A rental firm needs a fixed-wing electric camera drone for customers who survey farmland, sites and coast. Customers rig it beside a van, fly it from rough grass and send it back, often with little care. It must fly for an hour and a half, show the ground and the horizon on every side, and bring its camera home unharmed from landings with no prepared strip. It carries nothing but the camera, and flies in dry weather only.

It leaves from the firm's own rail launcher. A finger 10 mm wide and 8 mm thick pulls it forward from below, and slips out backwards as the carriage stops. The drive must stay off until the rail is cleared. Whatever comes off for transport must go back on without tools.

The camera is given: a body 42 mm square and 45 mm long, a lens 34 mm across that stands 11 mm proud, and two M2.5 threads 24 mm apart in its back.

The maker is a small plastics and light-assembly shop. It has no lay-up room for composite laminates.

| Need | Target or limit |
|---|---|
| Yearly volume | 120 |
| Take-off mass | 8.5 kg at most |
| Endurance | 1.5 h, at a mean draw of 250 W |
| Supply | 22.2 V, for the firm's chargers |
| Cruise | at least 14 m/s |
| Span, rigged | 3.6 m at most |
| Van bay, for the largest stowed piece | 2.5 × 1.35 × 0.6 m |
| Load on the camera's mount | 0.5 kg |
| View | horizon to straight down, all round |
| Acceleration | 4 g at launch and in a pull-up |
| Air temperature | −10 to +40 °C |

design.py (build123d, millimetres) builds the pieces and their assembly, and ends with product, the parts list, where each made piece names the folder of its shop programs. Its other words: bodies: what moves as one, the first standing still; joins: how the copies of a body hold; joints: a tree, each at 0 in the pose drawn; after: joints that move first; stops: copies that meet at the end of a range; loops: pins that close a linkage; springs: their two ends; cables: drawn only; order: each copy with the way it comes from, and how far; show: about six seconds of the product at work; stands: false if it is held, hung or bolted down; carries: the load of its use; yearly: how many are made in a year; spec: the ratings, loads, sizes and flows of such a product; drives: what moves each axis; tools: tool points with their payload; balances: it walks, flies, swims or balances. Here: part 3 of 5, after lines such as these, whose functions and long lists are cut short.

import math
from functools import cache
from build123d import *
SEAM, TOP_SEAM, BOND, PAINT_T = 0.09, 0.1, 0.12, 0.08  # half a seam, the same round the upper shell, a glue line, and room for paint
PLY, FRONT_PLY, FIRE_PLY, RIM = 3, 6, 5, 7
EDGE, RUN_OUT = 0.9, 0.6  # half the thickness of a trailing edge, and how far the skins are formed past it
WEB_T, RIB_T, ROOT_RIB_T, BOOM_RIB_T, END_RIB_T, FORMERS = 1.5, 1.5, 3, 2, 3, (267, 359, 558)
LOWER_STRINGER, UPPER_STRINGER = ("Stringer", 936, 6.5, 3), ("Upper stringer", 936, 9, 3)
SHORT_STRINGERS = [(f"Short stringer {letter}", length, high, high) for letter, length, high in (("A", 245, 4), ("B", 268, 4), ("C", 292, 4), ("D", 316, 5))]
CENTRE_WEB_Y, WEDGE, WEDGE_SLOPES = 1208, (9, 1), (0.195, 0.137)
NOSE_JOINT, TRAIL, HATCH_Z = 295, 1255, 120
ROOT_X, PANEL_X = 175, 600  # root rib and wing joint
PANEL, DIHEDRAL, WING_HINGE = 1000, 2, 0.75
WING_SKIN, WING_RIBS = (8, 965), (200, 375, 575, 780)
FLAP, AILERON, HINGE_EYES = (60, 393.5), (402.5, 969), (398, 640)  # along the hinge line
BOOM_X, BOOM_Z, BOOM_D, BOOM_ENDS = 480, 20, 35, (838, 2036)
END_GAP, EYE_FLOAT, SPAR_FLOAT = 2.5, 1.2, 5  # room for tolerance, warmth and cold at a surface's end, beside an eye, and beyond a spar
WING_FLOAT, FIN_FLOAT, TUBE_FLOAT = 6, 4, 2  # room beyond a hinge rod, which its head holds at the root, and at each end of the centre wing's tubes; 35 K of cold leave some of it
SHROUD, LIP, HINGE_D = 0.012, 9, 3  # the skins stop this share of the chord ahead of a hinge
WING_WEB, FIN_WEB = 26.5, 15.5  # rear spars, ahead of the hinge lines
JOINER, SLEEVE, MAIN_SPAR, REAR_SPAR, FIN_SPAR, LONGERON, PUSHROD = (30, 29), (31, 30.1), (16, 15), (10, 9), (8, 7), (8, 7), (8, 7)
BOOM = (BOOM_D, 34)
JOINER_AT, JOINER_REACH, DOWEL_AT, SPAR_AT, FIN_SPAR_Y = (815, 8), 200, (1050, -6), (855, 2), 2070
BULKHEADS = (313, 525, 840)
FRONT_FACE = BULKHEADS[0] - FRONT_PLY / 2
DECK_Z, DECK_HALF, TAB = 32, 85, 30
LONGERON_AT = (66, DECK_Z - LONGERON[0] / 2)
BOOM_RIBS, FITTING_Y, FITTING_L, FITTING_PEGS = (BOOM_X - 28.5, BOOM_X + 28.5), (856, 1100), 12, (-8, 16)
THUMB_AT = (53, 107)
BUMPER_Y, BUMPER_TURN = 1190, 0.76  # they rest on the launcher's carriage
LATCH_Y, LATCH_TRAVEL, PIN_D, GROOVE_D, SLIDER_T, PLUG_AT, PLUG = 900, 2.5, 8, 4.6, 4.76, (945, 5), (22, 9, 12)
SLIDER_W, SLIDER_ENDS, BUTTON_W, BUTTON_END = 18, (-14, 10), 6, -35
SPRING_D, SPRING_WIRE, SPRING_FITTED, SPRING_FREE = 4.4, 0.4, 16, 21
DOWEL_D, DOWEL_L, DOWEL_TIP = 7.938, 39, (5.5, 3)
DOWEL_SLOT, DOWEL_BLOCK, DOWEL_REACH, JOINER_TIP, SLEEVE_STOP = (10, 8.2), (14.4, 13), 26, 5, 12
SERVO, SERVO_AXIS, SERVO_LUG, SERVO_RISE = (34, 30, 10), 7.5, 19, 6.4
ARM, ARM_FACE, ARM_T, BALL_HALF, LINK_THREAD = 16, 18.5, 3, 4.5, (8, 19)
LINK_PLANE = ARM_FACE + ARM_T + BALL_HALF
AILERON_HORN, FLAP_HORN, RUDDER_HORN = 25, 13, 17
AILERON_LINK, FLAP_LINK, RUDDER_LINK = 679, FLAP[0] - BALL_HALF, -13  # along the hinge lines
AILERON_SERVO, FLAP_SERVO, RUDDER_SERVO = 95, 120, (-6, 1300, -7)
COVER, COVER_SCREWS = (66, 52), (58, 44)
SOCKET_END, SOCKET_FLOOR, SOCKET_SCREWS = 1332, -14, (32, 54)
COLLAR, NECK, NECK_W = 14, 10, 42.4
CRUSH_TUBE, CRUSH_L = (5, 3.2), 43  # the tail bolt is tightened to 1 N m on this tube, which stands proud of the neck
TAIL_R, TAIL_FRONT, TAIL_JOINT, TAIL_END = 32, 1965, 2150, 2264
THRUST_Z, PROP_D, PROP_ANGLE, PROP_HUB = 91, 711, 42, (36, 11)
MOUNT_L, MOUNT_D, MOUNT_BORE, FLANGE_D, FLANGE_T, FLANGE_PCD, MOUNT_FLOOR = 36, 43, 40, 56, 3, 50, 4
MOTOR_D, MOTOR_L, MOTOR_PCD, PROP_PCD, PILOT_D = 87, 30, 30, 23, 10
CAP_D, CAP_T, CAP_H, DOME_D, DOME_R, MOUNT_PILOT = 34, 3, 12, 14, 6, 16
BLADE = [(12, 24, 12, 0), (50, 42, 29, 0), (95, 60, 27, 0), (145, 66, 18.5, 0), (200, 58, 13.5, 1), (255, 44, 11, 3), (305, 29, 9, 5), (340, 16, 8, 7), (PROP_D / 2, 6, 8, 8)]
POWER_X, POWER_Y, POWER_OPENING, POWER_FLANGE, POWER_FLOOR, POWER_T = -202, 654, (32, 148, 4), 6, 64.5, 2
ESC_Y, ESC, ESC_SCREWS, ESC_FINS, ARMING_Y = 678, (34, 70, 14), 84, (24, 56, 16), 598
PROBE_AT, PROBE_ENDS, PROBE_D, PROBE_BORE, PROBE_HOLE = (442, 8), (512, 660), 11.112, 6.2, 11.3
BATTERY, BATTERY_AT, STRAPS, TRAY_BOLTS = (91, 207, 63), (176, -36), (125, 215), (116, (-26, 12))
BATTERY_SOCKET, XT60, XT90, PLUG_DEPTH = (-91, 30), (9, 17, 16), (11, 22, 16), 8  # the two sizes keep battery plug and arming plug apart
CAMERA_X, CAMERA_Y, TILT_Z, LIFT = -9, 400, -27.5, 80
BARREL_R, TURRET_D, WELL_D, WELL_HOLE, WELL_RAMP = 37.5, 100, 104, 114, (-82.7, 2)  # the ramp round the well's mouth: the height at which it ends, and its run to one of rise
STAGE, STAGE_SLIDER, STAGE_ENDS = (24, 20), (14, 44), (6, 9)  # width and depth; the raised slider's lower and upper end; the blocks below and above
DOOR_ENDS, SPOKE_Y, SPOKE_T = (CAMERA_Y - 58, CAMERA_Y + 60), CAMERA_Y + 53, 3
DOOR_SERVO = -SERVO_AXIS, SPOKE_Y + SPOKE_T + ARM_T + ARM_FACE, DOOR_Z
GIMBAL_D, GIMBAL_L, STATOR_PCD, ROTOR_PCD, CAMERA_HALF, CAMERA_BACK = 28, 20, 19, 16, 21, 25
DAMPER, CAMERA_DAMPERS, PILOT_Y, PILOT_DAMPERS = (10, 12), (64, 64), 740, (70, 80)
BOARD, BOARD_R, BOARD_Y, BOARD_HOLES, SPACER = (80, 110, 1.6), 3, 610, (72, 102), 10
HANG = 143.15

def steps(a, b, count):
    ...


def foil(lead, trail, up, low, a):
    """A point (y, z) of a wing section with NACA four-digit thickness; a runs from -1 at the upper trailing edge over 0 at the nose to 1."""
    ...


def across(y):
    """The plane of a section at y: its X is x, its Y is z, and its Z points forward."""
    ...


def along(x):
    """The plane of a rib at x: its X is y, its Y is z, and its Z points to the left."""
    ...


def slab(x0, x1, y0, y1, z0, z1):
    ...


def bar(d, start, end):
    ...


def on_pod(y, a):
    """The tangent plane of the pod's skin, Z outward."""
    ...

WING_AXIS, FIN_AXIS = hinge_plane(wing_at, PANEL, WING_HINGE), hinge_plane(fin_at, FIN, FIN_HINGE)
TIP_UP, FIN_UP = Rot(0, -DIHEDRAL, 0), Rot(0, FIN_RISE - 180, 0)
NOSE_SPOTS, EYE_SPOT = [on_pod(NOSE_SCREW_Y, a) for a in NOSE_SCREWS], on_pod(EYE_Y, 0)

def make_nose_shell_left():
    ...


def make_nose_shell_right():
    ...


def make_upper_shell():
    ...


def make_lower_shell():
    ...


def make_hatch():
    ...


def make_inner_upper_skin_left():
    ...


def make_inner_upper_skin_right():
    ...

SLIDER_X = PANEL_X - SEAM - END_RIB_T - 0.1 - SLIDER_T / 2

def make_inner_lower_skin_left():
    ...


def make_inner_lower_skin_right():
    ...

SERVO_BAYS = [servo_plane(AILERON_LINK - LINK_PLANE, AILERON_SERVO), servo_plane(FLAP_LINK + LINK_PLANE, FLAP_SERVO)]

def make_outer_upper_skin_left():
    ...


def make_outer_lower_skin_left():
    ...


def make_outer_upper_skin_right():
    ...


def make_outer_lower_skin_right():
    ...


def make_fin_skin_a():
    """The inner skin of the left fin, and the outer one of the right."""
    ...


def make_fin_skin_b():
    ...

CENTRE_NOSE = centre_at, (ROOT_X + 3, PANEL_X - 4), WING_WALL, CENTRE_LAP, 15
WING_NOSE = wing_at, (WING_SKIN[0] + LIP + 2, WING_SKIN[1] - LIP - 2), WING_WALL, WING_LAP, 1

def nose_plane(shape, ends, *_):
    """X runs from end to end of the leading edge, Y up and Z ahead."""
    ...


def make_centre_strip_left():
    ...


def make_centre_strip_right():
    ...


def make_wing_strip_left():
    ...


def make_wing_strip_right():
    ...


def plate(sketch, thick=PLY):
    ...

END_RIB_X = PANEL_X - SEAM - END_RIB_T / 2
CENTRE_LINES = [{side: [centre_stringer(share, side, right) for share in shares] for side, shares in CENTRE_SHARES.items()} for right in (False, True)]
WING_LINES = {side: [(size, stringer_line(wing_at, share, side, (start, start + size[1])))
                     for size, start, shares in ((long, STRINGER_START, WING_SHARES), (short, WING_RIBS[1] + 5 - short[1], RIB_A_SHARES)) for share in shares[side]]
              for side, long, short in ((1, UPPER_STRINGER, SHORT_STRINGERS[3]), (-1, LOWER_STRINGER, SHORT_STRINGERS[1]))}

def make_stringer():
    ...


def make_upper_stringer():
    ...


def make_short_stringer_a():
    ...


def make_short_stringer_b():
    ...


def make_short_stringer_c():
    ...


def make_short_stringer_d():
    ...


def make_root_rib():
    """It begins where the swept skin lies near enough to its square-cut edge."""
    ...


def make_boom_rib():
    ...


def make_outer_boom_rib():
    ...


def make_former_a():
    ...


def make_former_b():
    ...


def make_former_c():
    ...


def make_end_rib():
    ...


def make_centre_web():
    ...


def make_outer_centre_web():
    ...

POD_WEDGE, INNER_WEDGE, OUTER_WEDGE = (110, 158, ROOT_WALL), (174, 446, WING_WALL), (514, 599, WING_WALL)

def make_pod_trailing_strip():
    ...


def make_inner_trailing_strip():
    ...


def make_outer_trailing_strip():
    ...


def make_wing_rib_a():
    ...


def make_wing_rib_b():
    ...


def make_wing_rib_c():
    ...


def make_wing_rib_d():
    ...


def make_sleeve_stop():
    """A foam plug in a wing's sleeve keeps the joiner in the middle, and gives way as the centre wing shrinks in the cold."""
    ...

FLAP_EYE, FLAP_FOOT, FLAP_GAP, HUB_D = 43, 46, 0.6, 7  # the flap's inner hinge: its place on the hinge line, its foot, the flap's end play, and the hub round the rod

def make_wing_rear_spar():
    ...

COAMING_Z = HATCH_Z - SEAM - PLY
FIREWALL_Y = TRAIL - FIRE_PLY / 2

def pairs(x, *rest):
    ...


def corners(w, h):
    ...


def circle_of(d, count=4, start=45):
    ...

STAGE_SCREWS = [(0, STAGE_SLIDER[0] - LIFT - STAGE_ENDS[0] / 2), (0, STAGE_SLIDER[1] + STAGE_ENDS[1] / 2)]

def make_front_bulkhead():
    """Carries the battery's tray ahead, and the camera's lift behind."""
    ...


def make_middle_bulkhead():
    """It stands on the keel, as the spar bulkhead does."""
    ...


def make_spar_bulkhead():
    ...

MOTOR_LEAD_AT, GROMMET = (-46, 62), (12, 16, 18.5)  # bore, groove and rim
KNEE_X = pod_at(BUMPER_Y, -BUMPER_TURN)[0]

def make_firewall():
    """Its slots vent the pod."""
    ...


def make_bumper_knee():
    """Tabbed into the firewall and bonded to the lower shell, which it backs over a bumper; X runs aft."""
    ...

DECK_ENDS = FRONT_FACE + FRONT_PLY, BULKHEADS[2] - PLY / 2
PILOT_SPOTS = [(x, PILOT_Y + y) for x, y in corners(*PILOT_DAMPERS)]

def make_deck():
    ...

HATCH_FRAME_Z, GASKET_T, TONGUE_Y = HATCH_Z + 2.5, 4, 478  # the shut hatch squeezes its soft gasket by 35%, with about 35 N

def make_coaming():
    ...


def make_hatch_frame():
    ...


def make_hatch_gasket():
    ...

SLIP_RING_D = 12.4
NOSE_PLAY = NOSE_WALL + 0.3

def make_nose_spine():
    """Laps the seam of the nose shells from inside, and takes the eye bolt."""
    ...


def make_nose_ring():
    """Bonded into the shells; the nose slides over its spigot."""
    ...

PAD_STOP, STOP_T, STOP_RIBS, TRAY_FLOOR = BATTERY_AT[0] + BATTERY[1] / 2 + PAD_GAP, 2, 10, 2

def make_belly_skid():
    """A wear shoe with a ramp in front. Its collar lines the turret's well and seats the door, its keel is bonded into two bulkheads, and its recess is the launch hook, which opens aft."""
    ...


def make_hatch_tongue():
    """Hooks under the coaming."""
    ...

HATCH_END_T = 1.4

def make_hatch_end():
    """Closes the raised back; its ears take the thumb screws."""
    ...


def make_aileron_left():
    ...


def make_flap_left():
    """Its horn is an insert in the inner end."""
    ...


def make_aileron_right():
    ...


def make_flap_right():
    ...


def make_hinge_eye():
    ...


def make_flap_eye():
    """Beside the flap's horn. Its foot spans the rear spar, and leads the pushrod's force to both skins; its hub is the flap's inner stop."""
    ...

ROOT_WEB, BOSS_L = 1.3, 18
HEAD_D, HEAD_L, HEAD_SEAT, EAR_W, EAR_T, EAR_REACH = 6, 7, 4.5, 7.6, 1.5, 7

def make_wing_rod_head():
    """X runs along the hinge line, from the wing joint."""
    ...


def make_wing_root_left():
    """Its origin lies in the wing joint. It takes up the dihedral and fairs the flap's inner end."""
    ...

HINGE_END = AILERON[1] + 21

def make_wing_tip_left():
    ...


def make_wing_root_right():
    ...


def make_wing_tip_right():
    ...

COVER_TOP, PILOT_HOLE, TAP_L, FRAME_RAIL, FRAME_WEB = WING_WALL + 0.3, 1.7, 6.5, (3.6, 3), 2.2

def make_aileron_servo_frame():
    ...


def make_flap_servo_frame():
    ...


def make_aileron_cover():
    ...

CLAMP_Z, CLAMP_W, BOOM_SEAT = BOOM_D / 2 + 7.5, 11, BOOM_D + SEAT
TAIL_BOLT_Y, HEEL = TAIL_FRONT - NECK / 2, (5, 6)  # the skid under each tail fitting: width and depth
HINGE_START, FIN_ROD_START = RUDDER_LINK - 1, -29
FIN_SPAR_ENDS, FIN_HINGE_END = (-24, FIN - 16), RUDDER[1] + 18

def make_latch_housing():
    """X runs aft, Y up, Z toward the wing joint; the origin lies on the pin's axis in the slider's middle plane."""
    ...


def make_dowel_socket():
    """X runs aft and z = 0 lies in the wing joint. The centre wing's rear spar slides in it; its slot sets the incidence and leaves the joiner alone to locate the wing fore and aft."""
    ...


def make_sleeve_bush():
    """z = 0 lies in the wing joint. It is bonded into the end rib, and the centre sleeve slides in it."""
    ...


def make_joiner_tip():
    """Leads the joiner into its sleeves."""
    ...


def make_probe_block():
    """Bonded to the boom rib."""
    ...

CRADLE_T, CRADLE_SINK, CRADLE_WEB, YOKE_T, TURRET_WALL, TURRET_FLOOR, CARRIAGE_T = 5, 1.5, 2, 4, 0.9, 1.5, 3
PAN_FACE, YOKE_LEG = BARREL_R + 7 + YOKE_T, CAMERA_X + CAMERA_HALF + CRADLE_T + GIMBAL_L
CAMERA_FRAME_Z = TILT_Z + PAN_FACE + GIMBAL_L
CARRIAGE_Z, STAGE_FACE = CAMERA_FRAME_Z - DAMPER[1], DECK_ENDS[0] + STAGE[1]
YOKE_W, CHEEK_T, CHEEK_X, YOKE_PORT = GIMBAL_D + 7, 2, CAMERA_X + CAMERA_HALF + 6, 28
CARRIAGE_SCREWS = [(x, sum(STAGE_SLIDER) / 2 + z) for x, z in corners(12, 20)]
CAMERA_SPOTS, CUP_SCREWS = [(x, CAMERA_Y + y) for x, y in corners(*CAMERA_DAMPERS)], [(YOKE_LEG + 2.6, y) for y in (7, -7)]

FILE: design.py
def make_carriage():
    """Screwed to the lift's slider; the camera frame stands on its dampers. Two beams carry them, and two webs beside the screws stiffen its back."""
    half, end, (low, high), knee = GIMBAL_D / 2 + 3 + CARRIAGE_T, CAMERA_Y + CAMERA_DAMPERS[1] / 2, STAGE_SLIDER, CAMERA_Y - TURRET_D / 2 + 3
    root = [(knee, CARRIAGE_Z - CARRIAGE_T), (STAGE_FACE + CARRIAGE_T, low), (STAGE_FACE, low), (STAGE_FACE, high), (knee + 5, CARRIAGE_Z + 9)]
    with BuildPart() as part:
        with BuildSketch(Plane.XY.offset(CARRIAGE_Z)):
            with Locations((0, STAGE_FACE)):
                Rectangle(2 * half, end + 6 - STAGE_FACE, align=(Align.CENTER, Align.MIN))
            with Locations(*[(0, y) for _, y in CAMERA_SPOTS[:2]]):
                SlotCenterToCenter(CAMERA_DAMPERS[0], DAMPER[0] + 2)
            with Locations((0, CAMERA_Y)):
                RectangleRounded(GIMBAL_D + 6, 50, 8, mode=Mode.SUBTRACT)
            with Locations(*CAMERA_SPOTS):
                Circle(1.7, mode=Mode.SUBTRACT)
        extrude(amount=-CARRIAGE_T)
        with BuildSketch(across(STAGE_FACE)):
            with Locations((0, (low + high) / 2)):
                Rectangle(2 * half, high - low)
            with Locations(*CARRIAGE_SCREWS):
                Circle(1.7, mode=Mode.SUBTRACT)
        extrude(amount=-CARRIAGE_T)
        with BuildSketch(along(half - CARRIAGE_T), along(-half)):
            Polygon(*root, (CAMERA_Y, CARRIAGE_Z + 9), (end + 3, CARRIAGE_Z + 3), (end + 3, CARRIAGE_Z - CARRIAGE_T), align=None)
        extrude(amount=CARRIAGE_T)
        with BuildSketch(along(10.5), along(-10.5)):
            Polygon(*root, (CAMERA_SPOTS[1][1], CARRIAGE_Z), align=None)
        extrude(amount=1, both=True)
        with BuildSketch(Plane.YZ):  # a roof makes a box of its root
            Polygon((STAGE_FACE, CARRIAGE_Z + 5), (knee + 5, CARRIAGE_Z + 5), (knee + 5, CARRIAGE_Z + 6.5), (STAGE_FACE, CARRIAGE_Z + 6.5), align=None)
        extrude(amount=half, both=True)
    return part.part


def make_yoke():
    """Its origin lies where the camera's axes cross. Two deep cheeks make a channel of its arm and leg; the turret's cup is screwed to its foot."""
    foot, outside, half = TURRET_FLOOR - BARREL_R, YOKE_LEG + YOKE_T, YOKE_W / 2
    with BuildPart() as part:
        with BuildSketch(Plane.XY.offset(PAN_FACE)):
            with Locations((outside, 0)):
                Rectangle(outside + GIMBAL_D / 2, YOKE_W, align=(Align.MAX, Align.CENTER))
        extrude(amount=-YOKE_T)
        add(slab(GIMBAL_D / 2, outside - CHEEK_T, CHEEK_T - half, half - CHEEK_T, PAN_FACE - YOKE_T, PAN_FACE - CHEEK_T), mode=Mode.SUBTRACT)
        with BuildSketch(along(YOKE_LEG)):
            Polygon((half, PAN_FACE - CHEEK_T), (-half, PAN_FACE - CHEEK_T), (-half, -half), (-10, foot), (10, foot), (half, -half), align=None)
        extrude(amount=YOKE_T)
        add(slab(YOKE_LEG, outside - CHEEK_T, CHEEK_T - half, half - CHEEK_T, GIMBAL_D / 2 + 5, PAN_FACE - CHEEK_T), mode=Mode.SUBTRACT)
        with BuildSketch(across(half), across(CHEEK_T - half)):
            Polygon((-GIMBAL_D / 2, PAN_FACE), (-GIMBAL_D / 2, BARREL_R + 3), (-4, BARREL_R - 1), (CHEEK_X - 2, BARREL_R - 1), (CHEEK_X, BARREL_R - 4), (CHEEK_X + 2, 12), (YOKE_LEG, -half), (YOKE_LEG, PAN_FACE), align=None)
        extrude(amount=CHEEK_T)
        with BuildSketch(Plane.XZ):  # closes the corner to a box, through which the leads run
            Polygon((CHEEK_X, BARREL_R - 1), (CHEEK_X + 1.6, BARREL_R - 1), (YOKE_LEG, GIMBAL_D / 2 + 4), (YOKE_LEG, GIMBAL_D / 2 + 2.4), align=None)
        extrude(amount=half, both=True)
        add([bar(8, (YOKE_LEG, 0, YOKE_PORT), (outside, 0, YOKE_PORT)), bar(7, (YOKE_LEG - 4, 0, GIMBAL_D / 2), (YOKE_LEG - 4, 0, YOKE_PORT))], mode=Mode.SUBTRACT)
        add([bar(5.6, (*p, foot), (*p, foot + 8)) for p in CUP_SCREWS])
        add([bar(PILOT_HOLE, (*p, foot), (*p, foot + TAP_L)) for p in CUP_SCREWS], mode=Mode.SUBTRACT)
        for plane, pcd in ((Plane.XY.offset(PAN_FACE - YOKE_T), ROTOR_PCD), (along(YOKE_LEG), STATOR_PCD)):
            with BuildSketch(plane):
                Circle(3.5)
                with Locations(*circle_of(pcd)):
                    Circle(1.45)
            extrude(amount=YOKE_T, mode=Mode.SUBTRACT)
    return part.part


CAMERA_SCREWS, LENS_HOLE, BARREL_ENDS = 24, 37, (-CAMERA_HALF - 0.5, CAMERA_HALF + CRADLE_WEB)


def make_cradle():
    """A barrel round the camera; while the lens looks level, its blank side shuts the turret from below."""
    with BuildPart() as part:
        with BuildSketch(along(BARREL_ENDS[0])):
            Circle(BARREL_R)
        extrude(amount=BARREL_ENDS[1] - BARREL_ENDS[0])
        with BuildSketch(along(BARREL_ENDS[0])):
            Circle(BARREL_R - TURRET_WALL)
        extrude(amount=CAMERA_HALF - BARREL_ENDS[0], mode=Mode.SUBTRACT)
        add([bar(LENS_HOLE, (0, 0, 0), (0, 0, -BARREL_R - 1)), *[bar(6, (*p, 0), (*p, BARREL_R + 1)) for p in pairs(CAMERA_SCREWS / 2, 0)]], mode=Mode.SUBTRACT)
        add(bar(GIMBAL_D, (CAMERA_HALF, 0, 0), (CAMERA_HALF + CRADLE_T, 0, 0)))
        add(slab(-CAMERA_SCREWS / 2 - 5, CAMERA_HALF + 1, 2 - GIMBAL_D / 2, GIMBAL_D / 2 - 2, CAMERA_BACK, CAMERA_BACK + 3))
        with Locations(Plane((CAMERA_HALF, 0, 0), x_dir=(0, 1, 0), z_dir=(-1, 0, 0))):
            Hole(3.5, CRADLE_T)
            with Locations(*circle_of(ROTOR_PCD)):
                CounterBoreHole(1.45, 2.6, CRADLE_SINK, CRADLE_T)
        with BuildSketch(Plane.XY.offset(CAMERA_BACK)):
            with Locations(*pairs(CAMERA_SCREWS / 2, 0)):
                Circle(1.45)
        extrude(amount=3, mode=Mode.SUBTRACT)
    return part.part


def make_turret_cup():
    """It pans with the yoke and, lowered, closes the well; the lens looks out of its slot from level to straight down."""
    r, (left, right), back, brow = TURRET_D / 2, (CAMERA_X + BARREL_ENDS[0] - 1, CAMERA_X + BARREL_ENDS[1] + 1), LENS_HOLE / 2 + 3.5, 26
    room = bar(TURRET_D - 2 * TURRET_WALL, (0, 0, TURRET_FLOOR - BARREL_R), (0, 0, BARREL_R)).cut(slab(left - TURRET_WALL, right + TURRET_WALL, -r, back + TURRET_WALL, -BARREL_R, brow - 10))
    with BuildPart() as part:
        with BuildSketch(Plane.XY.offset(-BARREL_R)):
            Circle(r)
        extrude(amount=BARREL_R + brow + 8)
        chamfer(part.edges().sort_by(Axis.Z)[0], 0.8)
        add(room, mode=Mode.SUBTRACT)
        add([slab(left, right, -r - 1, back, -BARREL_R - 1, brow), slab(left, right, 0, back + 2, 5.5 - BARREL_R, brow)], mode=Mode.SUBTRACT)
        with BuildSketch(along(right - 1)):  # notch for the cradle's hub
            with Locations((0, brow / 2)):
                SlotCenterToCenter(brow, GIMBAL_D + 3, rotation=90)
        extrude(amount=3, mode=Mode.SUBTRACT)
        add([bar(2.4, (*p, -BARREL_R), (*p, 0)) for p in CUP_SCREWS], mode=Mode.SUBTRACT)
    return part.part


# Metal pieces and board

def turned(*points):
    """A piece turned about Z from its half section (r, z)."""
    with BuildPart() as part:
        with BuildSketch(Plane.XZ):
            Polygon(*points, align=None)
        revolve(axis=Axis.Z)
    return part.part


def make_motor_mount():
    """z = 0 lies on the firewall."""
    with BuildPart() as part:
        Cylinder(FLANGE_D / 2, FLANGE_T, align=(Align.CENTER, Align.CENTER, Align.MIN))
        Cylinder(MOUNT_D / 2, MOUNT_L, align=(Align.CENTER, Align.CENTER, Align.MIN))
        Hole(MOUNT_BORE / 2, MOUNT_L - MOUNT_FLOOR)
        with Locations((0, 0, MOUNT_L)):
            Hole(MOUNT_PILOT / 2, MOUNT_FLOOR)
            with PolarLocations(MOTOR_PCD / 2, 4, 45):
                Hole(2.25, MOUNT_FLOOR)
        with Locations((0, 0, FLANGE_T)):
            with PolarLocations(FLANGE_PCD / 2, 4, 45):
                Hole(1.7, FLANGE_T)
    return part.part


def make_propeller_cap():
    with BuildPart() as part:
        Cylinder(CAP_D / 2, CAP_T, align=(Align.CENTER, Align.CENTER, Align.MIN))
        Cylinder(DOME_D / 2, CAP_H, align=(Align.CENTER, Align.CENTER, Align.MIN))
        fillet(part.edges().sort_by(Axis.Z)[-1], DOME_R)
        with Locations((0, 0, CAP_T)):
            with PolarLocations(PROP_PCD / 2, 4, 45):
                Hole(1.7, CAP_T)
    return part.part


PIN_GROOVE = tuple(PANEL_X - SLIDER_X + side * (SLIDER_T / 2 + 0.5) for side in (-1, 1))
PIN_HEAD_D, PIN_HEAD, PIN_TIP, PIN_CONE = 11, 2, 20, (3, 8)


def make_latch_pin():
    """z = 0 lies in the wing joint and the tip points along +Z."""
    r, (g0, g1) = PIN_D / 2, PIN_GROOVE
    return turned((0, -BOSS_L - PIN_HEAD), (PIN_HEAD_D / 2, -BOSS_L - PIN_HEAD), (PIN_HEAD_D / 2, -BOSS_L), (r, -BOSS_L), (r, g0), (GROOVE_D / 2, g0), (GROOVE_D / 2, g1), (r, g1), (r, PIN_TIP - PIN_CONE[1]), (PIN_CONE[0] / 2, PIN_TIP), (0, PIN_TIP))


def make_dowel():
    r = DOWEL_D / 2
    return turned((0, 0), (r, 0), (r, DOWEL_L - DOWEL_TIP[1]), (DOWEL_TIP[0] / 2, DOWEL_L), (0, DOWEL_L))


PROBE_L, PROBE_TAPER = PROBE_ENDS[1] - PROBE_ENDS[0], (8, 14)


def make_probe_holder():
    """The front end lies at z = PROBE_L."""
    return turned((PROBE_BORE / 2, 0), (PROBE_D / 2, 0), (PROBE_D / 2, PROBE_L - PROBE_TAPER[1]), (PROBE_TAPER[0] / 2, PROBE_L), (PROBE_BORE / 2, PROBE_L))


SLIDER_SLOT = PIN_D + 2, PIN_D + 0.8


def make_latch_slider():
    """The upper edge of its slot lies 1.6 deep in the pin's groove, and clears the pin by 0.9 when its lower end, the button, is pressed."""
    with BuildSketch() as sketch:
        with Locations((0, sum(SLIDER_ENDS) / 2)):
            RectangleRounded(SLIDER_W, SLIDER_ENDS[1] - SLIDER_ENDS[0], 1)
        with Locations((0, BUTTON_END / 2)):
            SlotOverall(-BUTTON_END, BUTTON_W, rotation=90)
        with Locations((0, GROOVE_D / 2 + 0.1 - SLIDER_SLOT[0] / 2)):
            SlotOverall(*SLIDER_SLOT, rotation=90, mode=Mode.SUBTRACT)
    return plate(sketch.sketch, SLIDER_T)


COUNTERWEIGHT, COUNTERWEIGHT_SPOTS = (16, 11, 5, 1), corners(38, 17)  # height, width, thickness and corner radius; z and y on the yoke's leg


def make_counterweight():
    """Four are bonded onto the yoke's leg, opposite the camera, clear of the tilt motor's screws and leads."""
    return block(*COUNTERWEIGHT)


def tube(size, length):
    with BuildPart() as part:
        with BuildSketch():
            Circle(size[0] / 2)
            if size[1]:
                Circle(size[1] / 2, mode=Mode.SUBTRACT)
        extrude(amount=length)
    return part.part


def make_crush_tube():
    return tube(CRUSH_TUBE, CRUSH_L)


def make_latch_spring():
    return tube((SPRING_D, SPRING_D - 2 * SPRING_WIRE), SPRING_FITTED)

def make_power_board():
    with BuildPart() as part:
        with BuildSketch():
            RectangleRounded(*BOARD[:2], BOARD_R)
            with Locations(*corners(*BOARD_HOLES)):
                Circle(1.6, mode=Mode.SUBTRACT)
        extrude(amount=BOARD[2])
    return part.part


# Bought units, modelled by their outsides

UP = (Align.CENTER, Align.CENTER, Align.MIN)


def block(x, y, z, radius=2):
    with BuildPart() as part:
        with BuildSketch():
            RectangleRounded(x, y, radius)
        extrude(amount=z)
    return part.part


def make_motor_stator():
    with BuildPart() as part:
        Cylinder(30, 7, align=UP)
        Cylinder(MOUNT_PILOT / 2 - 0.05, 4)
        with Locations((0, 0, 7)):
            Cylinder(MOTOR_D / 2 - 4, MOTOR_L - 14, align=UP)
        with Locations((0, 0, MOTOR_L - 7)):
            Hole(7.55, MOTOR_L - 9)
        with Locations(Plane.XY.reverse()):
            with Locations(*circle_of(MOTOR_PCD)):
                Hole(2, 7)
    return part.part


def make_motor_rotor():
    r = MOTOR_D / 2
    bell = turned((0, 2.5), (7.5, 2.5), (7.5, MOTOR_L - 6.8), (r - 3.5, MOTOR_L - 6.8), (r - 3.5, 5), (r, 5), (r, MOTOR_L - 6), (r - 3, MOTOR_L - 3), (PROP_HUB[0] / 2, MOTOR_L),
                  (PILOT_D / 2 - 0.03, MOTOR_L), (PILOT_D / 2 - 0.03, MOTOR_L + 6), (PILOT_D / 2 - 0.6, MOTOR_L + 6.6), (0, MOTOR_L + 6.6))
    with BuildPart() as part:
        add(bell)
        with Locations((0, 0, MOTOR_L)):
            with Locations(*circle_of(PROP_PCD)):
                Hole(1.5, 6.5)
            with PolarLocations(30, 9):
                Hole(7, 7)
    return part.part


def make_propeller():
    """X runs along the blades and Z aft; it turns left-handed about Z."""
    sections = []
    for r, chord, pitch, trail in BLADE:
        thick = max(chord * 0.1, 1) if r > PROP_HUB[0] else 3.6
        points = [Vector(*foil(-chord / 2, chord / 2, thick * 0.75, thick * 0.25, a)) for a in steps(-1, 1, 12)]
        points = [Vector(p.X, -p.Y + (EDGE - 0.25) * math.copysign(a * a, -a)) for p, a in zip(points, steps(-1, 1, 12))]
        outline = Wire([Edge.make_spline(points, parameters=list(range(13))), Edge.make_line(points[-1], points[0])])
        sections.append(Pos(r, trail, PROP_HUB[1] / 2 + 0.8) * Rot(pitch, 0, 0) * (Plane.YZ * outline))
    blade = Solid.make_loft(sections)
    with BuildPart() as part:
        Cylinder(PROP_HUB[0] / 2, PROP_HUB[1], align=UP)
        add([blade, blade.rotate(Axis.Z, 180)])
        Hole(PILOT_D / 2, 2 * PROP_HUB[1])
        with Locations(*circle_of(PROP_PCD)):
            Hole(1.6, 2 * PROP_HUB[1])
    return part.part


def make_speed_controller():
    """Its fins stand up through the power tray, under which z = 0 lies."""
    with BuildPart() as part:
        with BuildSketch():
            RectangleRounded(*ESC[:2], 2)
        extrude(amount=-ESC[2])
        with BuildSketch():
            SlotCenterToCenter(ESC_SCREWS, 10, rotation=90)
            with GridLocations(1, ESC_SCREWS, 1, 2):
                Circle(1.5, mode=Mode.SUBTRACT)
        extrude(amount=-5)
        with BuildSketch():
            with GridLocations((ESC_FINS[0] - 1.5) / 5, 1, 6, 1):
                Rectangle(1.5, ESC_FINS[1])
        extrude(amount=ESC_FINS[2])
    return part.part


def make_boom():
    """Cross-drilled in a jig for the tail's crush tube."""
    plain, at = tube(BOOM, BOOM_ENDS[1] - BOOM_ENDS[0]), TAIL_BOLT_Y - BOOM_ENDS[0]
    with BuildPart() as part:
        add(plain)
        add(bar(CRUSH_TUBE[0] + 0.1, (-BOOM_D, 0, at), (BOOM_D, 0, at)), mode=Mode.SUBTRACT)
    return part.part


STAGE_RODS, STAGE_TAP, STAGE_TOP = [(x, STAGE_FACE - 8.5) for x in (-7.5, 0, 7.5)], 6, STAGE_SLIDER[1] + 37


def make_lift_stage():
    """Two guide rods with the lead screw between them, and the gear motor on top."""
    half, back, low, high = STAGE[0] / 2, DECK_ENDS[0], STAGE_SLIDER[0] - LIFT, STAGE_SLIDER[1]
    with BuildPart() as part:
        add(slab(-half, half, back, STAGE_FACE, low - STAGE_ENDS[0], high + STAGE_ENDS[1]))
        add(slab(-half, half, back + 3, STAGE_FACE, low, high), mode=Mode.SUBTRACT)
        add([bar(4, (*p, low), (*p, high)) for p in STAGE_RODS])
        add(bar(16, (*STAGE_RODS[1], high), (*STAGE_RODS[1], STAGE_TOP)))
        add([bar(3, (x, back, z), (x, back + STAGE_TAP, z)) for x, z in STAGE_SCREWS], mode=Mode.SUBTRACT)
    return part.part


def make_lift_slider():
    with BuildPart() as part:
        add(slab(-STAGE[0] / 2, STAGE[0] / 2, DECK_ENDS[0] + 3.5, STAGE_FACE, *STAGE_SLIDER))
        add([bar(4.06, (*p, STAGE_SLIDER[0]), (*p, STAGE_SLIDER[1])) for p in STAGE_RODS], mode=Mode.SUBTRACT)
        add([bar(3, (x, STAGE_FACE, z), (x, STAGE_FACE - STAGE_TAP, z)) for x, z in CARRIAGE_SCREWS], mode=Mode.SUBTRACT)
    return part.part


def make_servo():
    with BuildPart() as part:
        Box(*SERVO)
        fillet(part.edges().filter_by(Axis.X), 1.5)
        with BuildSketch():
            SlotCenterToCenter(2 * SERVO_LUG, 7.4, rotation=90)
            with Locations((0, SERVO_LUG), (0, -SERVO_LUG)):
                Circle(1.2, mode=Mode.SUBTRACT)
        extrude(amount=1, both=True)
        add(bar(6.06, (SERVO[0] / 2 - 8, SERVO_AXIS, 0), (SERVO[0], SERVO_AXIS, 0)), mode=Mode.SUBTRACT)
    return part.part


SPLINE = (SERVO[0] / 2 - 7.9, ARM_FACE + ARM_T - 1)


def make_servo_output():
    """Its 25-tooth spline is drawn plain."""
    with BuildPart() as part:
        add(bar(6, (SPLINE[0], 0, 0), (SPLINE[1], 0, 0)))
        add(bar(3, (SPLINE[1] - 6.5, 0, 0), (SPLINE[1], 0, 0)), mode=Mode.SUBTRACT)
    return part.part


def make_servo_arm():
    with BuildPart() as part:
        with BuildSketch(along(ARM_FACE)):
            Circle(4.4)
            with Locations((0, ARM / 2)):
                SlotCenterToCenter(ARM, 6.4, rotation=90)
            Circle(1.6, mode=Mode.SUBTRACT)
            with Locations((0, ARM)):
                Circle(1.5, mode=Mode.SUBTRACT)
        extrude(amount=ARM_T)
        add(bar(6, (ARM_FACE, 0, 0), (SPLINE[1], 0, 0)), mode=Mode.SUBTRACT)
    return part.part


def make_link_ball():
    with BuildPart() as part:
        Sphere(3.5)
        Cylinder(2.3, 2 * BALL_HALF)
        Hole(1.6, BALL_HALF)
    return part.part


def make_ball_link():
    """Its shank points along +Y."""
    with BuildPart() as part:
        Cylinder(4.7, 3.6)
        add(bar(5.2, (0, 6, 0), (0, LINK_THREAD[1], 0)))
        add(Solid.make_cone(1.6, 2.6, 2, Plane((0, 4, 0), z_dir=(0, 1, 0))))
        Sphere(3.53, mode=Mode.SUBTRACT)
        add(bar(3, (0, LINK_THREAD[0], 0), (0, LINK_THREAD[1], 0)), mode=Mode.SUBTRACT)
    return part.part


def make_gimbal_stator():
    with BuildPart() as part:
        Cylinder(GIMBAL_D / 2, 6.5, align=UP)
        Cylinder(GIMBAL_D / 2 - 2.5, GIMBAL_L - 5.6, align=UP)
        Hole(4.03, GIMBAL_L)
        with Locations(Plane.XY.reverse()):
            with Locations(*circle_of(STATOR_PCD)):
                Hole(1.25, 6)
    return part.part


def make_gimbal_rotor():
    r = GIMBAL_D / 2
    bell = turned((3, 1), (4, 1), (4, GIMBAL_L - 5.5), (r - 2, GIMBAL_L - 5.5), (r - 2, 7), (r, 7), (r, GIMBAL_L), (3, GIMBAL_L))
    with BuildPart() as part:
        add(bell)
        with Locations((0, 0, GIMBAL_L)):
            with Locations(*circle_of(ROTOR_PCD)):
                Hole(1.25, 5.3)
    return part.part


def make_slip_ring():
    return turned((3, 0), (SLIP_RING_D / 2, 0), (SLIP_RING_D / 2, 16), (0, 16), (0, 10), (4, 10), (4, 7.5), (3, 7.5))


def make_slip_ring_rotor():
    return turned((0, -7), (2.96, -7), (2.96, 7.55), (3.96, 7.55), (3.96, 9.95), (0, 9.95))


def make_camera():
    """It looks along -Z."""
    with BuildPart() as part:
        with BuildSketch(Plane.XY.offset(CAMERA_BACK)):
            RectangleRounded(2 * CAMERA_HALF - 0.2, 2 * CAMERA_HALF - 0.2, 4)
        extrude(amount=-45)
        with BuildSketch(Plane.XY.offset(CAMERA_BACK - 45)):
            Circle(17)
        extrude(amount=-11)
        with Locations((0, 0, CAMERA_BACK - 56)):
            Cone(14, 10, 3, align=UP, mode=Mode.SUBTRACT)
        with Locations(*pairs(CAMERA_SCREWS / 2, 0, CAMERA_BACK)):
            Hole(1.25, 6)
    return part.part


def make_battery():
    return block(*BATTERY, 4)


def make_strap():
    """Round the battery and under the tray's floor; z = 0 is the battery's underside."""
    with BuildPart() as part:
        with BuildSketch(Plane.XZ):
            with Locations((0, (BATTERY[2] - TRAY_FLOOR) / 2)):
                RectangleRounded(BATTERY[0] + 3, BATTERY[2] + TRAY_FLOOR + 3, 1.6)
                Rectangle(BATTERY[0], BATTERY[2] + TRAY_FLOOR, mode=Mode.SUBTRACT)
        extrude(amount=10, both=True)
    return part.part


RADIO, AERIAL = (30, 56, 12), (8, 78)


def make_telemetry_radio():
    case = block(*RADIO)
    with BuildPart() as part:
        add(case)
        with Locations((0, 18, RADIO[2]), (0, -18, RADIO[2])):
            Cylinder(AERIAL[0] / 2, AERIAL[1], align=UP)
        fillet(part.edges().group_by(Axis.Z)[-1], 3)
    return part.part


def make_wing_socket():
    """Its mouth lies at z = 0."""
    with BuildPart() as part:
        Box(*PLUG, align=(Align.CENTER, Align.CENTER, Align.MAX))
        with BuildSketch():
            Trapezoid(PLUG[0] - 3, PLUG[1] - 3, 75)
        extrude(amount=-7, mode=Mode.SUBTRACT)
    return part.part


def make_wing_plug():
    with BuildPart() as part:
        Box(*PLUG, align=UP)
        with BuildSketch():
            Trapezoid(PLUG[0] - 3.3, PLUG[1] - 3.2, 75)
        extrude(amount=-6.5)
    return part.part


def power_socket(size):
    with BuildPart() as part:
        Box(*size, align=UP)
        with Locations((0, 0, size[2] - PLUG_DEPTH)):
            Box(size[0] - 2, size[1] - 2, PLUG_DEPTH, align=UP, mode=Mode.SUBTRACT)
    return part.part


def make_power_socket():
    return power_socket(XT60)


def make_arming_socket():
    return power_socket(XT90)


PLUG_GRIP = 14


def power_plug(size):
    """Its key and sprung contacts are left plain."""
    with BuildPart() as part:
        Box(size[0] - 1.96, size[1] - 1.96, 2 * PLUG_DEPTH - 0.2)
        Box(*size[:2], PLUG_GRIP, align=UP)
    return part.part


def make_battery_plug():
    return power_plug(XT60)


def make_arming_plug():
    """A finger goes through its wire loop."""
    body = power_plug(XT90)
    with BuildPart() as part:
        add(body)
        with Locations(Plane.YZ * Pos(0, PLUG_GRIP + 9)):
            Torus(12, 2.2)
    return part.part


def make_pitot_probe():
    """z = 0 is its shoulder on the holder."""
    return turned((0.8, -40), (PROBE_BORE / 2 - 0.05, -40), (PROBE_BORE / 2 - 0.05, 0), (PROBE_TAPER[0] / 2, 0), (2, 6), (2, 12), (1.2, 13), (0.8, 13))


def make_eye_bolt():
    with BuildPart() as part:
        Cylinder(2.5, 8, align=(Align.CENTER, Align.CENTER, Align.MAX))
        Cylinder(6, 4, align=UP)
        with Locations(Plane.YZ * Pos(0, 12)):
            Torus(8.5, 2.2)
    return part.part


def make_thumb_screw():
    return turned((0, -10), (2, -10), (2, 0), (4, 0), (4, 6), (8, 6), (8, 9.5), (0, 9.5))


def make_tee_nut():
    return turned((2, -5), (2.75, -5), (2.75, 0), (7.5, 0), (7.5, 1), (2, 1))


DAMPER_TAP = 3.6


def make_damper():
    r, h = DAMPER[0] / 2, DAMPER[1]
    return turned((1.5, 0), (r, 0), (r, 2), (r - 1, h / 2), (r, h - 2), (r, h), (1.5, h), (1.5, h - DAMPER_TAP), (0, h - DAMPER_TAP), (0, DAMPER_TAP), (1.5, DAMPER_TAP))


def make_spacer():
    with BuildPart() as part:
        with BuildSketch():
            RegularPolygon(2.75, 6, major_radius=False)
            Circle(1.5, mode=Mode.SUBTRACT)
        extrude(amount=SPACER)
    return part.part


def screw(d, length, head_d, head_h, crown, key, point=0):
    """crown: how far the head narrows; key: across the flats of its socket; point: length of a tapping screw's tip."""
    r, tip = d / 2, (0.2, point) if point else (d * 0.38, d * 0.12)
    body = turned((0, -length), (tip[0], -length), (r, tip[1] - length), (r, 0), (head_d / 2, 0), (head_d / 2, head_h * (0.9 if crown < 1 else 0.55 if point else 0.2)),
                  (head_d / 2 - crown * 0.45, head_h * (0.96 if crown < 1 else 0.85 if point else 0.65)), (head_d / 2 - crown, head_h), (0, head_h))
    with BuildPart() as part:
        add(body)
        with BuildSketch(Plane.XY.offset(head_h)):
            RegularPolygon(key / 2, 6, major_radius=False)
        extrude(amount=-head_h * 0.55, mode=Mode.SUBTRACT)
    return part.part


def cap_screw(d, length):
    return screw(d, length, {3: 5.5, 4: 7}[d], d, 0.3, {3: 2.5, 4: 3}[d])


def button_screw(d, length):
    return screw(d, length, d * 1.9 - 0.05 * (d < 3), d * 0.55, d * 0.52, {2.5: 1.5, 3: 2, 4: 2.5}[d])


def make_tapping_screw():
    return screw(2.2, TAP_L, 4.2, 1.8, 1, 1.3, 1.76)


def make_thin_nut():
    with BuildPart() as part:
        with BuildSketch():
            RegularPolygon(2.75, 6, major_radius=False)
            Circle(1.5, mode=Mode.SUBTRACT)
        extrude(amount=1.5)
    return part.part


def make_lock_nut():
    with BuildPart() as part:
        with BuildSketch():
            RegularPolygon(2.75, 6, major_radius=False)
        extrude(amount=2.4)
        with Locations((0, 0, 2.4)):
            Cone(2.6, 2.2, 1.6, align=UP)
        Hole(1.5, 4)
    return part.part


def insert(d, length):
    return turned((d / 2, -length), (d / 2 + 0.5, -length), (d / 2 + 0.5, 0), (d / 2, 0))


def stud(length):
    return turned((0, -length), (1.15, -length), (1.5, 0.36 - length), (1.5, 0), (0, 0))


def make_grommet():
    inner, groove, rim = (d / 2 for d in GROMMET)
    half = [(inner, FIRE_PLY / 2 + 2), (rim - 1, FIRE_PLY / 2 + 2), (rim, FIRE_PLY / 2), (groove, FIRE_PLY / 2)]
    return turned(*half, *[(r, -z) for r, z in half[::-1]])


def make_bumper():
    return turned((0, -6), (5.05, -6), (6, 0), (0, 0))


# Places

def other(place, flip="x"):
    """The mirror image of a place, for a piece that is symmetric across its own axis flip, or that has a twin mirrored across X."""
    p = Plane(place)
    x, z = (Vector(-v.X, v.Y, v.Z) * (-1 if flip == name else 1) for v, name in ((p.x_dir, "x"), (p.z_dir, "z")))
    return Plane((-p.origin.X, p.origin.Y, p.origin.Z), x, z).location


def both(*places, flip="x"):
    """The places on the left, then their mirror images on the right."""
    return [*places, *(other(place, flip) for place in places)]


def facing(ball, target):
    """A ball link on that ball with its shank toward the target."""
    y = (target.position - ball.position).normalized()
    x = y.cross(Plane(ball).z_dir)
    return Plane(ball.position, x, x.cross(y)).location


OVER, AFT, LEFTWARD, RIGHTWARD = Rot(180, 0, 0), Rot(-90, 0, 0), Rot(0, 90, 0), Rot(0, -90, 0)
AIR = Pos(0, 0, HANG)
JOINT_AT = AIR * Pos(PANEL_X, 0, 0)
WING_AT = JOINT_AT * TIP_UP
WING_LINE = WING_AT * WING_AXIS.location
SOCKET_AT = AIR * Pos(BOOM_X, 0, 0)
BOOM_AT = SOCKET_AT * Pos(0, 0, BOOM_Z)
FIN_AT = BOOM_AT * FIN_UP
FIN_LINE = FIN_AT * FIN_AXIS.location
LATCH_AT = AIR * Pos(SLIDER_X, LATCH_Y, 0) * Plane.YZ.location
COLLAR_AT, TAIL_BOLT_AT = BOOM_AT * Pos(0, TAIL_FRONT - NECK - COLLAR / 2, CLAMP_Z), BOOM_AT * Pos(0, TAIL_BOLT_Y, 0)

# Lengths of the carbon tubes and rods
LONGERON_L, CENTRE_L, REAR_SPAR_L = TRAIL - FRONT_FACE, 2 * (PANEL_X - TUBE_FLOAT), 2 * (PANEL_X - DOWEL_REACH - TUBE_FLOAT)
JOINER_L, BOOM_L = 2 * (PANEL_X + JOINER_REACH - JOINER_TIP), BOOM_ENDS[1] - BOOM_ENDS[0]
MAIN_SPAR_L, WING_SLEEVE_L, WING_ROD_L = PANEL - 23 - SPAR_FLOAT, JOINER_REACH + SLEEVE_STOP, math.floor(HINGE_END - HEAD_SEAT - WING_FLOAT)
FIN_SPAR_L, FIN_ROD_L = round(FIN_SPAR_ENDS[1] - FIN_SPAR_ENDS[0] - SPAR_FLOAT), FIN_HINGE_END - FIN_ROD_START - FIN_FLOAT

# Aileron, flap and ruddervator, in that order
BAYS = [WING_AT * bay.location for bay in SERVO_BAYS]
SERVOS = [BAYS[0] * Pos(0, 0, SERVO_RISE), BAYS[1] * Pos(0, 0, SERVO_RISE) * Rot(0, 180, 0), SOCKET_AT * Pos(RUDDER_SERVO)]
LUGS = [place * Pos(0, y, -1) * OVER for place in (SERVOS[0], SERVOS[1] * Rot(0, 180, 0), SERVOS[2]) for y in (SERVO_LUG, -SERVO_LUG)]
ARMS = [servo * Pos(0, SERVO_AXIS, 0) * OVER for servo in SERVOS]
ARM_BALLS = [arm * Pos(LINK_PLANE, 0, ARM) * LEFTWARD for arm in ARMS]
HORN_BALLS = [WING_LINE * Pos(AILERON_LINK, 0, -AILERON_HORN) * LEFTWARD, WING_LINE * Pos(FLAP_LINK, 0, FLAP_HORN) * RIGHTWARD, FIN_LINE * Pos(RUDDER_LINK, 0, RUDDER_HORN) * RIGHTWARD]
ARM_LINKS, HORN_LINKS = [facing(a, b) for a, b in zip(ARM_BALLS, HORN_BALLS)], [facing(b, a) for a, b in zip(ARM_BALLS, HORN_BALLS)]
REACHES = [(a.position - b.position).length for a, b in zip(ARM_BALLS, HORN_BALLS)]
STUDS = [5 * math.floor((reach - 2 * LINK_THREAD[0] - 1) / 5) for reach in REACHES[:2]] + [30]
LONG_ROD = math.floor(REACHES[2] - 2 * LINK_THREAD[1] - 6)
ROD_ENDS = [at * Pos(0, (REACHES[2] - LONG_ROD) / 2, 0) * AFT for at in (ARM_LINKS[2], HORN_LINKS[2])]
SOCKET_COVER_AT = SOCKET_AT * Pos(0, RUDDER_SERVO[1], SOCKET_FLOOR - 0.5)
COVER_SPOTS = [bay * Pos(*p, COVER_TOP - 1) * OVER for bay in BAYS for p in corners(*COVER_SCREWS)] + [SOCKET_COVER_AT * Pos(*p, -0.5) * OVER for p in corners(*SOCKET_SCREWS)]

DRIVE_AT = AIR * Pos(0, TRAIL, THRUST_Z) * AFT
MOTOR_AT = DRIVE_AT * Pos(0, 0, MOUNT_L)
ROTOR_AT = MOTOR_AT * Rot(0, 0, -PROP_ANGLE)
CAP_AT = ROTOR_AT * Pos(0, 0, MOTOR_L + PROP_HUB[1])
FIRE_FRONT = AIR * across(TRAIL - FIRE_PLY).location
BATTERY_SOCKET_AT, ARMING_AT, ESC_AT = AIR * across(DECK_ENDS[0]).location * Pos(BATTERY_SOCKET), AIR * Pos(POWER_X, ARMING_Y, POWER_FLOOR + POWER_T - XT90[2]), AIR * Pos(POWER_X, ESC_Y, POWER_FLOOR)
BOLT_SEATS = [TAIL_BOLT_AT * turn * Pos(0, 0, CRUSH_L / 2) for turn in (LEFTWARD, RIGHTWARD)]

# Every stringer: its name, its half of the aircraft, its skin, and its place as on the left
STRINGERS = [(size[0], k, f"{panel} {level} skin", base * line.location) for k in (0, 1) for panel, base, lines in (("Inner", AIR, CENTRE_LINES[k]), ("Outer", WING_AT, WING_LINES))
             for level, side in (("lower", -1), ("upper", 1)) for size, line in lines[side]]


def stringer_places(size):
    return [other(place, "z") if k else place for name, k, _, place in STRINGERS if name == size[0]]


def wedge_places(x0, x1, wall):
    return both(AIR * Pos((x0 + x1) / 2, TRAIL, 0))


DOOR_SERVO_AT = AIR * Pos(DOOR_SERVO) * Rot(0, 0, -90)
DOOR_ARM_AT = DOOR_SERVO_AT * Pos(0, SERVO_AXIS, 0) * OVER
SPOKE_SPOTS = [DOOR_ARM_AT * Pos(ARM_FACE + ARM_T + SPOKE_T, 0, r) * LEFTWARD for r in (0, ARM)]

DECK_TOP = DECK_Z + PLY
TRAY_Z = DECK_TOP + DAMPER[1]
TURRET_AT, CAMERA_FRAME_AT = AIR * Pos(0, CAMERA_Y, TILT_Z), AIR * Pos(0, CAMERA_Y, CAMERA_FRAME_Z)
CAMERA_AT = TURRET_AT * Pos(CAMERA_X, 0, 0) * AFT  # stowed, it looks level ahead
PAN_AT, TILT_AT = CAMERA_FRAME_AT * OVER, TURRET_AT * Pos(YOKE_LEG, 0, 0) * RIGHTWARD
DAMPER_FEET = [*[AIR * Pos(*p, CARRIAGE_Z) for p in CAMERA_SPOTS], *[AIR * Pos(*p, DECK_TOP) for p in PILOT_SPOTS]]
STAGE_SPOTS = [AIR * across(FRONT_FACE).location * Pos(p) for p in STAGE_SCREWS]
GIMBAL_SCREWS = [*[PAN_AT * Pos(*p, -PLY) * OVER for p in circle_of(STATOR_PCD)], *[PAN_AT * Pos(*p, GIMBAL_L + YOKE_T) for p in circle_of(ROTOR_PCD)],
                 *[TILT_AT * Pos(*p, -YOKE_T) * OVER for p in circle_of(STATOR_PCD)], *[TILT_AT * Pos(*p, GIMBAL_L + CRADLE_T - CRADLE_SINK) for p in circle_of(ROTOR_PCD)],
                 *[CAMERA_AT * Pos(*p, CAMERA_BACK + 3) for p in pairs(CAMERA_SCREWS / 2, 0)]]
# Cases on the deck: x, y, and their sizes
SATELLITE, RECEIVER, GIMBAL_BOX, AIRSPEED, RADIO_AT, AUTOPILOT = (62, 805, (38, 38, 12)), (63, 350, (24, 44, 10)), (63, 420, (36, 36, 9)), (63, 485, (22, 30, 12)), (64, 720), (44, 84, 15)


if __name__ == "__main__":
    fin_skin_a, fin_skin_b, tapper, nut, thumb = make_fin_skin_a(), make_fin_skin_b(), make_tapping_screw(), make_lock_nut(), make_thumb_screw()
    servo, output, arm, ball, link, damper = make_servo(), make_servo_output(), make_servo_arm(), make_link_ball(), make_ball_link(), make_damper()
    m3x6, m3x8, m3x12, m3x16, small = button_screw(3, 6), button_screw(3, 8), cap_screw(3, 12), cap_screw(3, 16), button_screw(2.5, 8)
    washer = tube((7, 3.2), 0.5)

    def copies(piece, places):
        return [place * piece for place in places]

    assembly = Compound(children=[
        AIR * make_upper_shell(),  # Upper shell-1
        AIR * make_lower_shell(),  # Lower shell-1
        AIR * make_nose_shell_left(),  # Nose shell left-1
        AIR * make_nose_shell_right(),  # Nose shell right-1
        AIR * make_nose_spine(),  # Nose spine-1
        AIR * make_nose_ring(),  # Nose ring-1
        *copies(insert(4, 6), [AIR * spot.offset(-NOSE_PLAY - 0.1).location for spot in NOSE_SPOTS]),  # Nose insert
        *copies(thumb, [AIR * spot.location for spot in NOSE_SPOTS]),  # Nose screw
        AIR * EYE_SPOT.offset(-NOSE_PLAY).location * insert(5, 8),  # Eye insert-1
        AIR * EYE_SPOT.offset(PAINT_T).location * make_eye_bolt(),  # Eye bolt-1
        *copies(make_bumper(), both(AIR * on_pod(BUMPER_Y, -BUMPER_TURN).location * OVER)),  # Bumper
        AIR * make_belly_skid(),  # Belly skid-1
        AIR * make_hatch(),  # Hatch-1
        AIR * Pos(0, 0, HATCH_FRAME_Z + PLY / 2) * make_hatch_frame(),  # Hatch frame-1
        AIR * Pos(0, 0, HATCH_FRAME_Z - GASKET_T / 2) * make_hatch_gasket(),  # Hatch gasket-1
        AIR * make_hatch_tongue(),  # Hatch tongue-1
        AIR * make_hatch_end(),  # Hatch end-1
        *copies(thumb, both(AIR * Pos(THUMB_AT[0], TRAIL + HATCH_END_T, THUMB_AT[1]) * AFT)),  # Thumb screw
        *copies(make_tee_nut(), both(FIRE_FRONT * Pos(THUMB_AT))),  # Tee nut
        AIR * across(BULKHEADS[0]).location * make_front_bulkhead(),  # Front bulkhead-1
        AIR * across(BULKHEADS[1]).location * make_middle_bulkhead(),  # Middle bulkhead-1
        AIR * across(BULKHEADS[2]).location * make_spar_bulkhead(),  # Spar bulkhead-1
        AIR * across(FIREWALL_Y).location * make_firewall(),  # Firewall-1
        *copies(make_bumper_knee(), both(AIR * along(KNEE_X).location, flip="z")),  # Bumper knee
        AIR * Pos(0, 0, DECK_Z + PLY / 2) * make_deck(),  # Deck-1
        AIR * Pos(0, 0, COAMING_Z + PLY / 2) * make_coaming(),  # Coaming-1
        *copies(tube(LONGERON, LONGERON_L), both(AIR * Pos(LONGERON_AT[0], TRAIL, LONGERON_AT[1]) * Rot(90, 0, 0))),  # Longeron

        AIR * make_inner_upper_skin_left(),  # Inner upper skin left-1
        AIR * make_inner_upper_skin_right(),  # Inner upper skin right-1
        AIR * make_inner_lower_skin_left(),  # Inner lower skin left-1
        AIR * make_inner_lower_skin_right(),  # Inner lower skin right-1
        *copies(make_root_rib(), both(AIR * along(ROOT_X).location, flip="z")),  # Root rib
        *copies(make_former_a(), both(AIR * along(FORMERS[0]).location, flip="z")),  # Former A
        *copies(make_former_b(), both(AIR * along(FORMERS[1]).location, flip="z")),  # Former B
        *copies(make_former_c(), both(AIR * along(FORMERS[2]).location, flip="z")),  # Former C
        *copies(make_centre_web(), both(AIR * across(CENTRE_WEB_Y).location, flip="z")),  # Centre web
        *copies(make_outer_centre_web(), both(AIR * across(CENTRE_WEB_Y).location, flip="z")),  # Outer centre web
        *copies(make_pod_trailing_strip(), wedge_places(*POD_WEDGE)),  # Pod trailing strip
        *copies(make_inner_trailing_strip(), wedge_places(*INNER_WEDGE)),  # Inner trailing strip
        *copies(make_outer_trailing_strip(), wedge_places(*OUTER_WEDGE)),  # Outer trailing strip
        *copies(make_short_stringer_a(), stringer_places(SHORT_STRINGERS[0])),  # Short stringer A
        *copies(make_short_stringer_b(), stringer_places(SHORT_STRINGERS[1])),  # Short stringer B
        *copies(make_short_stringer_c(), stringer_places(SHORT_STRINGERS[2])),  # Short stringer C
        *copies(make_short_stringer_d(), stringer_places(SHORT_STRINGERS[3])),  # Short stringer D
        AIR * nose_plane(*CENTRE_NOSE).location * make_centre_strip_left(),  # Centre strip left-1
        other(AIR * nose_plane(*CENTRE_NOSE).location) * make_centre_strip_right(),  # Centre strip right-1
        *copies(make_boom_rib(), both(AIR * along(BOOM_RIBS[0]).location, flip="z")),  # Boom rib
        *copies(make_outer_boom_rib(), both(AIR * along(BOOM_RIBS[1]).location, flip="z")),  # Outer boom rib
        *copies(make_end_rib(), both(AIR * along(END_RIB_X).location, flip="z")),  # End rib
        AIR * Pos(-CENTRE_L / 2, *JOINER_AT) * LEFTWARD * tube(SLEEVE, CENTRE_L),  # Centre sleeve-1
        *copies(make_sleeve_bush(), both(JOINT_AT * along(-SEAM).location * Pos(JOINER_AT))),  # Sleeve bush
        AIR * Pos(-REAR_SPAR_L / 2, *DOWEL_AT) * LEFTWARD * tube(REAR_SPAR, REAR_SPAR_L),  # Centre rear spar-1
        *copies(make_dowel_socket(), both(JOINT_AT * along(-SEAM).location * Pos(DOWEL_AT))),  # Dowel socket
        AIR * Pos(-JOINER_L / 2, *JOINER_AT) * LEFTWARD * tube(JOINER, JOINER_L),  # Joiner-1
        *copies(make_joiner_tip(), both(AIR * Pos(JOINER_L / 2, *JOINER_AT) * LEFTWARD)),  # Joiner tip
        *copies(make_latch_housing(), both(LATCH_AT)),  # Latch housing
        *copies(make_latch_slider(), both(LATCH_AT)),  # Latch slider
        *copies(make_latch_spring(), both(LATCH_AT * Pos(0, SLIDER_ENDS[1], 0) * AFT)),  # Latch spring
        *copies(make_wing_socket(), both(JOINT_AT * along(-SEAM).location * Pos(PLUG_AT))),  # Wing socket
        AIR * Pos(PROBE_AT[0], PROBE_ENDS[1] + 2, PROBE_AT[1]) * make_probe_block(),  # Probe block-1
        AIR * across(PROBE_ENDS[1]).location * Pos(PROBE_AT) * make_probe_holder(),  # Probe holder-1
        AIR * across(PROBE_ENDS[0]).location * Pos(PROBE_AT) * make_pitot_probe(),  # Pitot probe-1

        WING_AT * make_outer_upper_skin_left(),  # Outer upper skin left-1
        other(WING_AT) * make_outer_upper_skin_right(),  # Outer upper skin right-1
        WING_AT * make_outer_lower_skin_left(),  # Outer lower skin left-1
        other(WING_AT) * make_outer_lower_skin_right(),  # Outer lower skin right-1

        JOINT_AT * make_wing_root_left(),  # Wing root left-1
        other(JOINT_AT) * make_wing_root_right(),  # Wing root right-1
        WING_AT * make_wing_tip_left(),  # Wing tip left-1
        other(WING_AT) * make_wing_tip_right(),  # Wing tip right-1
        *copies(make_wing_rib_a(), both(WING_AT * along(WING_RIBS[0]).location, flip="z")),  # Wing rib A
        *copies(make_wing_rib_b(), both(WING_AT * along(WING_RIBS[1]).location, flip="z")),  # Wing rib B
        *copies(make_wing_rib_c(), both(WING_AT * along(WING_RIBS[2]).location, flip="z")),  # Wing rib C
        *copies(make_wing_rib_d(), both(WING_AT * along(WING_RIBS[3]).location, flip="z")),  # Wing rib D
        *copies(make_stringer(), stringer_places(LOWER_STRINGER)),  # Stringer
        *copies(make_upper_stringer(), stringer_places(UPPER_STRINGER)),  # Upper stringer
        WING_AT * nose_plane(*WING_NOSE).location * make_wing_strip_left(),  # Wing strip left-1
        other(WING_AT * nose_plane(*WING_NOSE).location) * make_wing_strip_right(),  # Wing strip right-1
        *copies(tube(MAIN_SPAR, MAIN_SPAR_L), both(WING_AT * Pos(3, *SPAR_AT) * LEFTWARD)),  # Main spar
        *copies(make_wing_rear_spar(), both(WING_LINE * Plane.XZ.offset(WING_WEB).location, flip="z")),  # Wing rear spar
        *copies(tube(SLEEVE, WING_SLEEVE_L), both(JOINT_AT * Pos(0.5, *JOINER_AT) * LEFTWARD)),  # Wing sleeve
        *copies(make_sleeve_stop(), both(JOINT_AT * Pos(JOINER_REACH + SLEEVE_STOP / 2, *JOINER_AT) * LEFTWARD)),  # Sleeve stop
        *copies(make_latch_pin(), both(JOINT_AT * Pos(0, LATCH_Y, 0) * RIGHTWARD)),  # Latch pin
        *copies(make_dowel(), both(JOINT_AT * Pos(BOSS_L - 2, *DOWEL_AT) * RIGHTWARD)),  # Dowel
        *copies(make_wing_plug(), both(JOINT_AT * along(SEAM).location * Pos(PLUG_AT))),  # Wing plug
        *copies(make_hinge_eye(), both(*[WING_LINE * Pos(s, 0, 0) for s in HINGE_EYES])),  # Hinge eye
        *copies(make_flap_eye(), both(WING_LINE * Pos(FLAP_EYE, 0, 0), flip="z")),  # Flap eye
        *copies(tube((HINGE_D, 0), WING_ROD_L), both(WING_LINE * Pos(HEAD_SEAT, 0, 0) * LEFTWARD)),  # Wing hinge rod
        *copies(make_wing_rod_head(), both(WING_LINE, flip="z")),  # Wing rod head
        *copies(tapper, both(WING_LINE * Pos(HEAD_SEAT - EAR_T, -EAR_REACH, 0) * RIGHTWARD)),  # Hinge screw
        WING_LINE * make_aileron_left(),  # Aileron left-1
        other(WING_LINE) * make_aileron_right(),  # Aileron right-1
        WING_LINE * make_flap_left(),  # Flap left-1
        other(WING_LINE) * make_flap_right(),  # Flap right-1
        *copies(make_aileron_servo_frame(), both(BAYS[0])),  # Aileron servo frame
        *copies(make_flap_servo_frame(), both(BAYS[1])),  # Flap servo frame
        *copies(make_aileron_cover(), both(BAYS[0] * Pos(0, 0, COVER_TOP - 0.5), flip="z")),  # Aileron cover
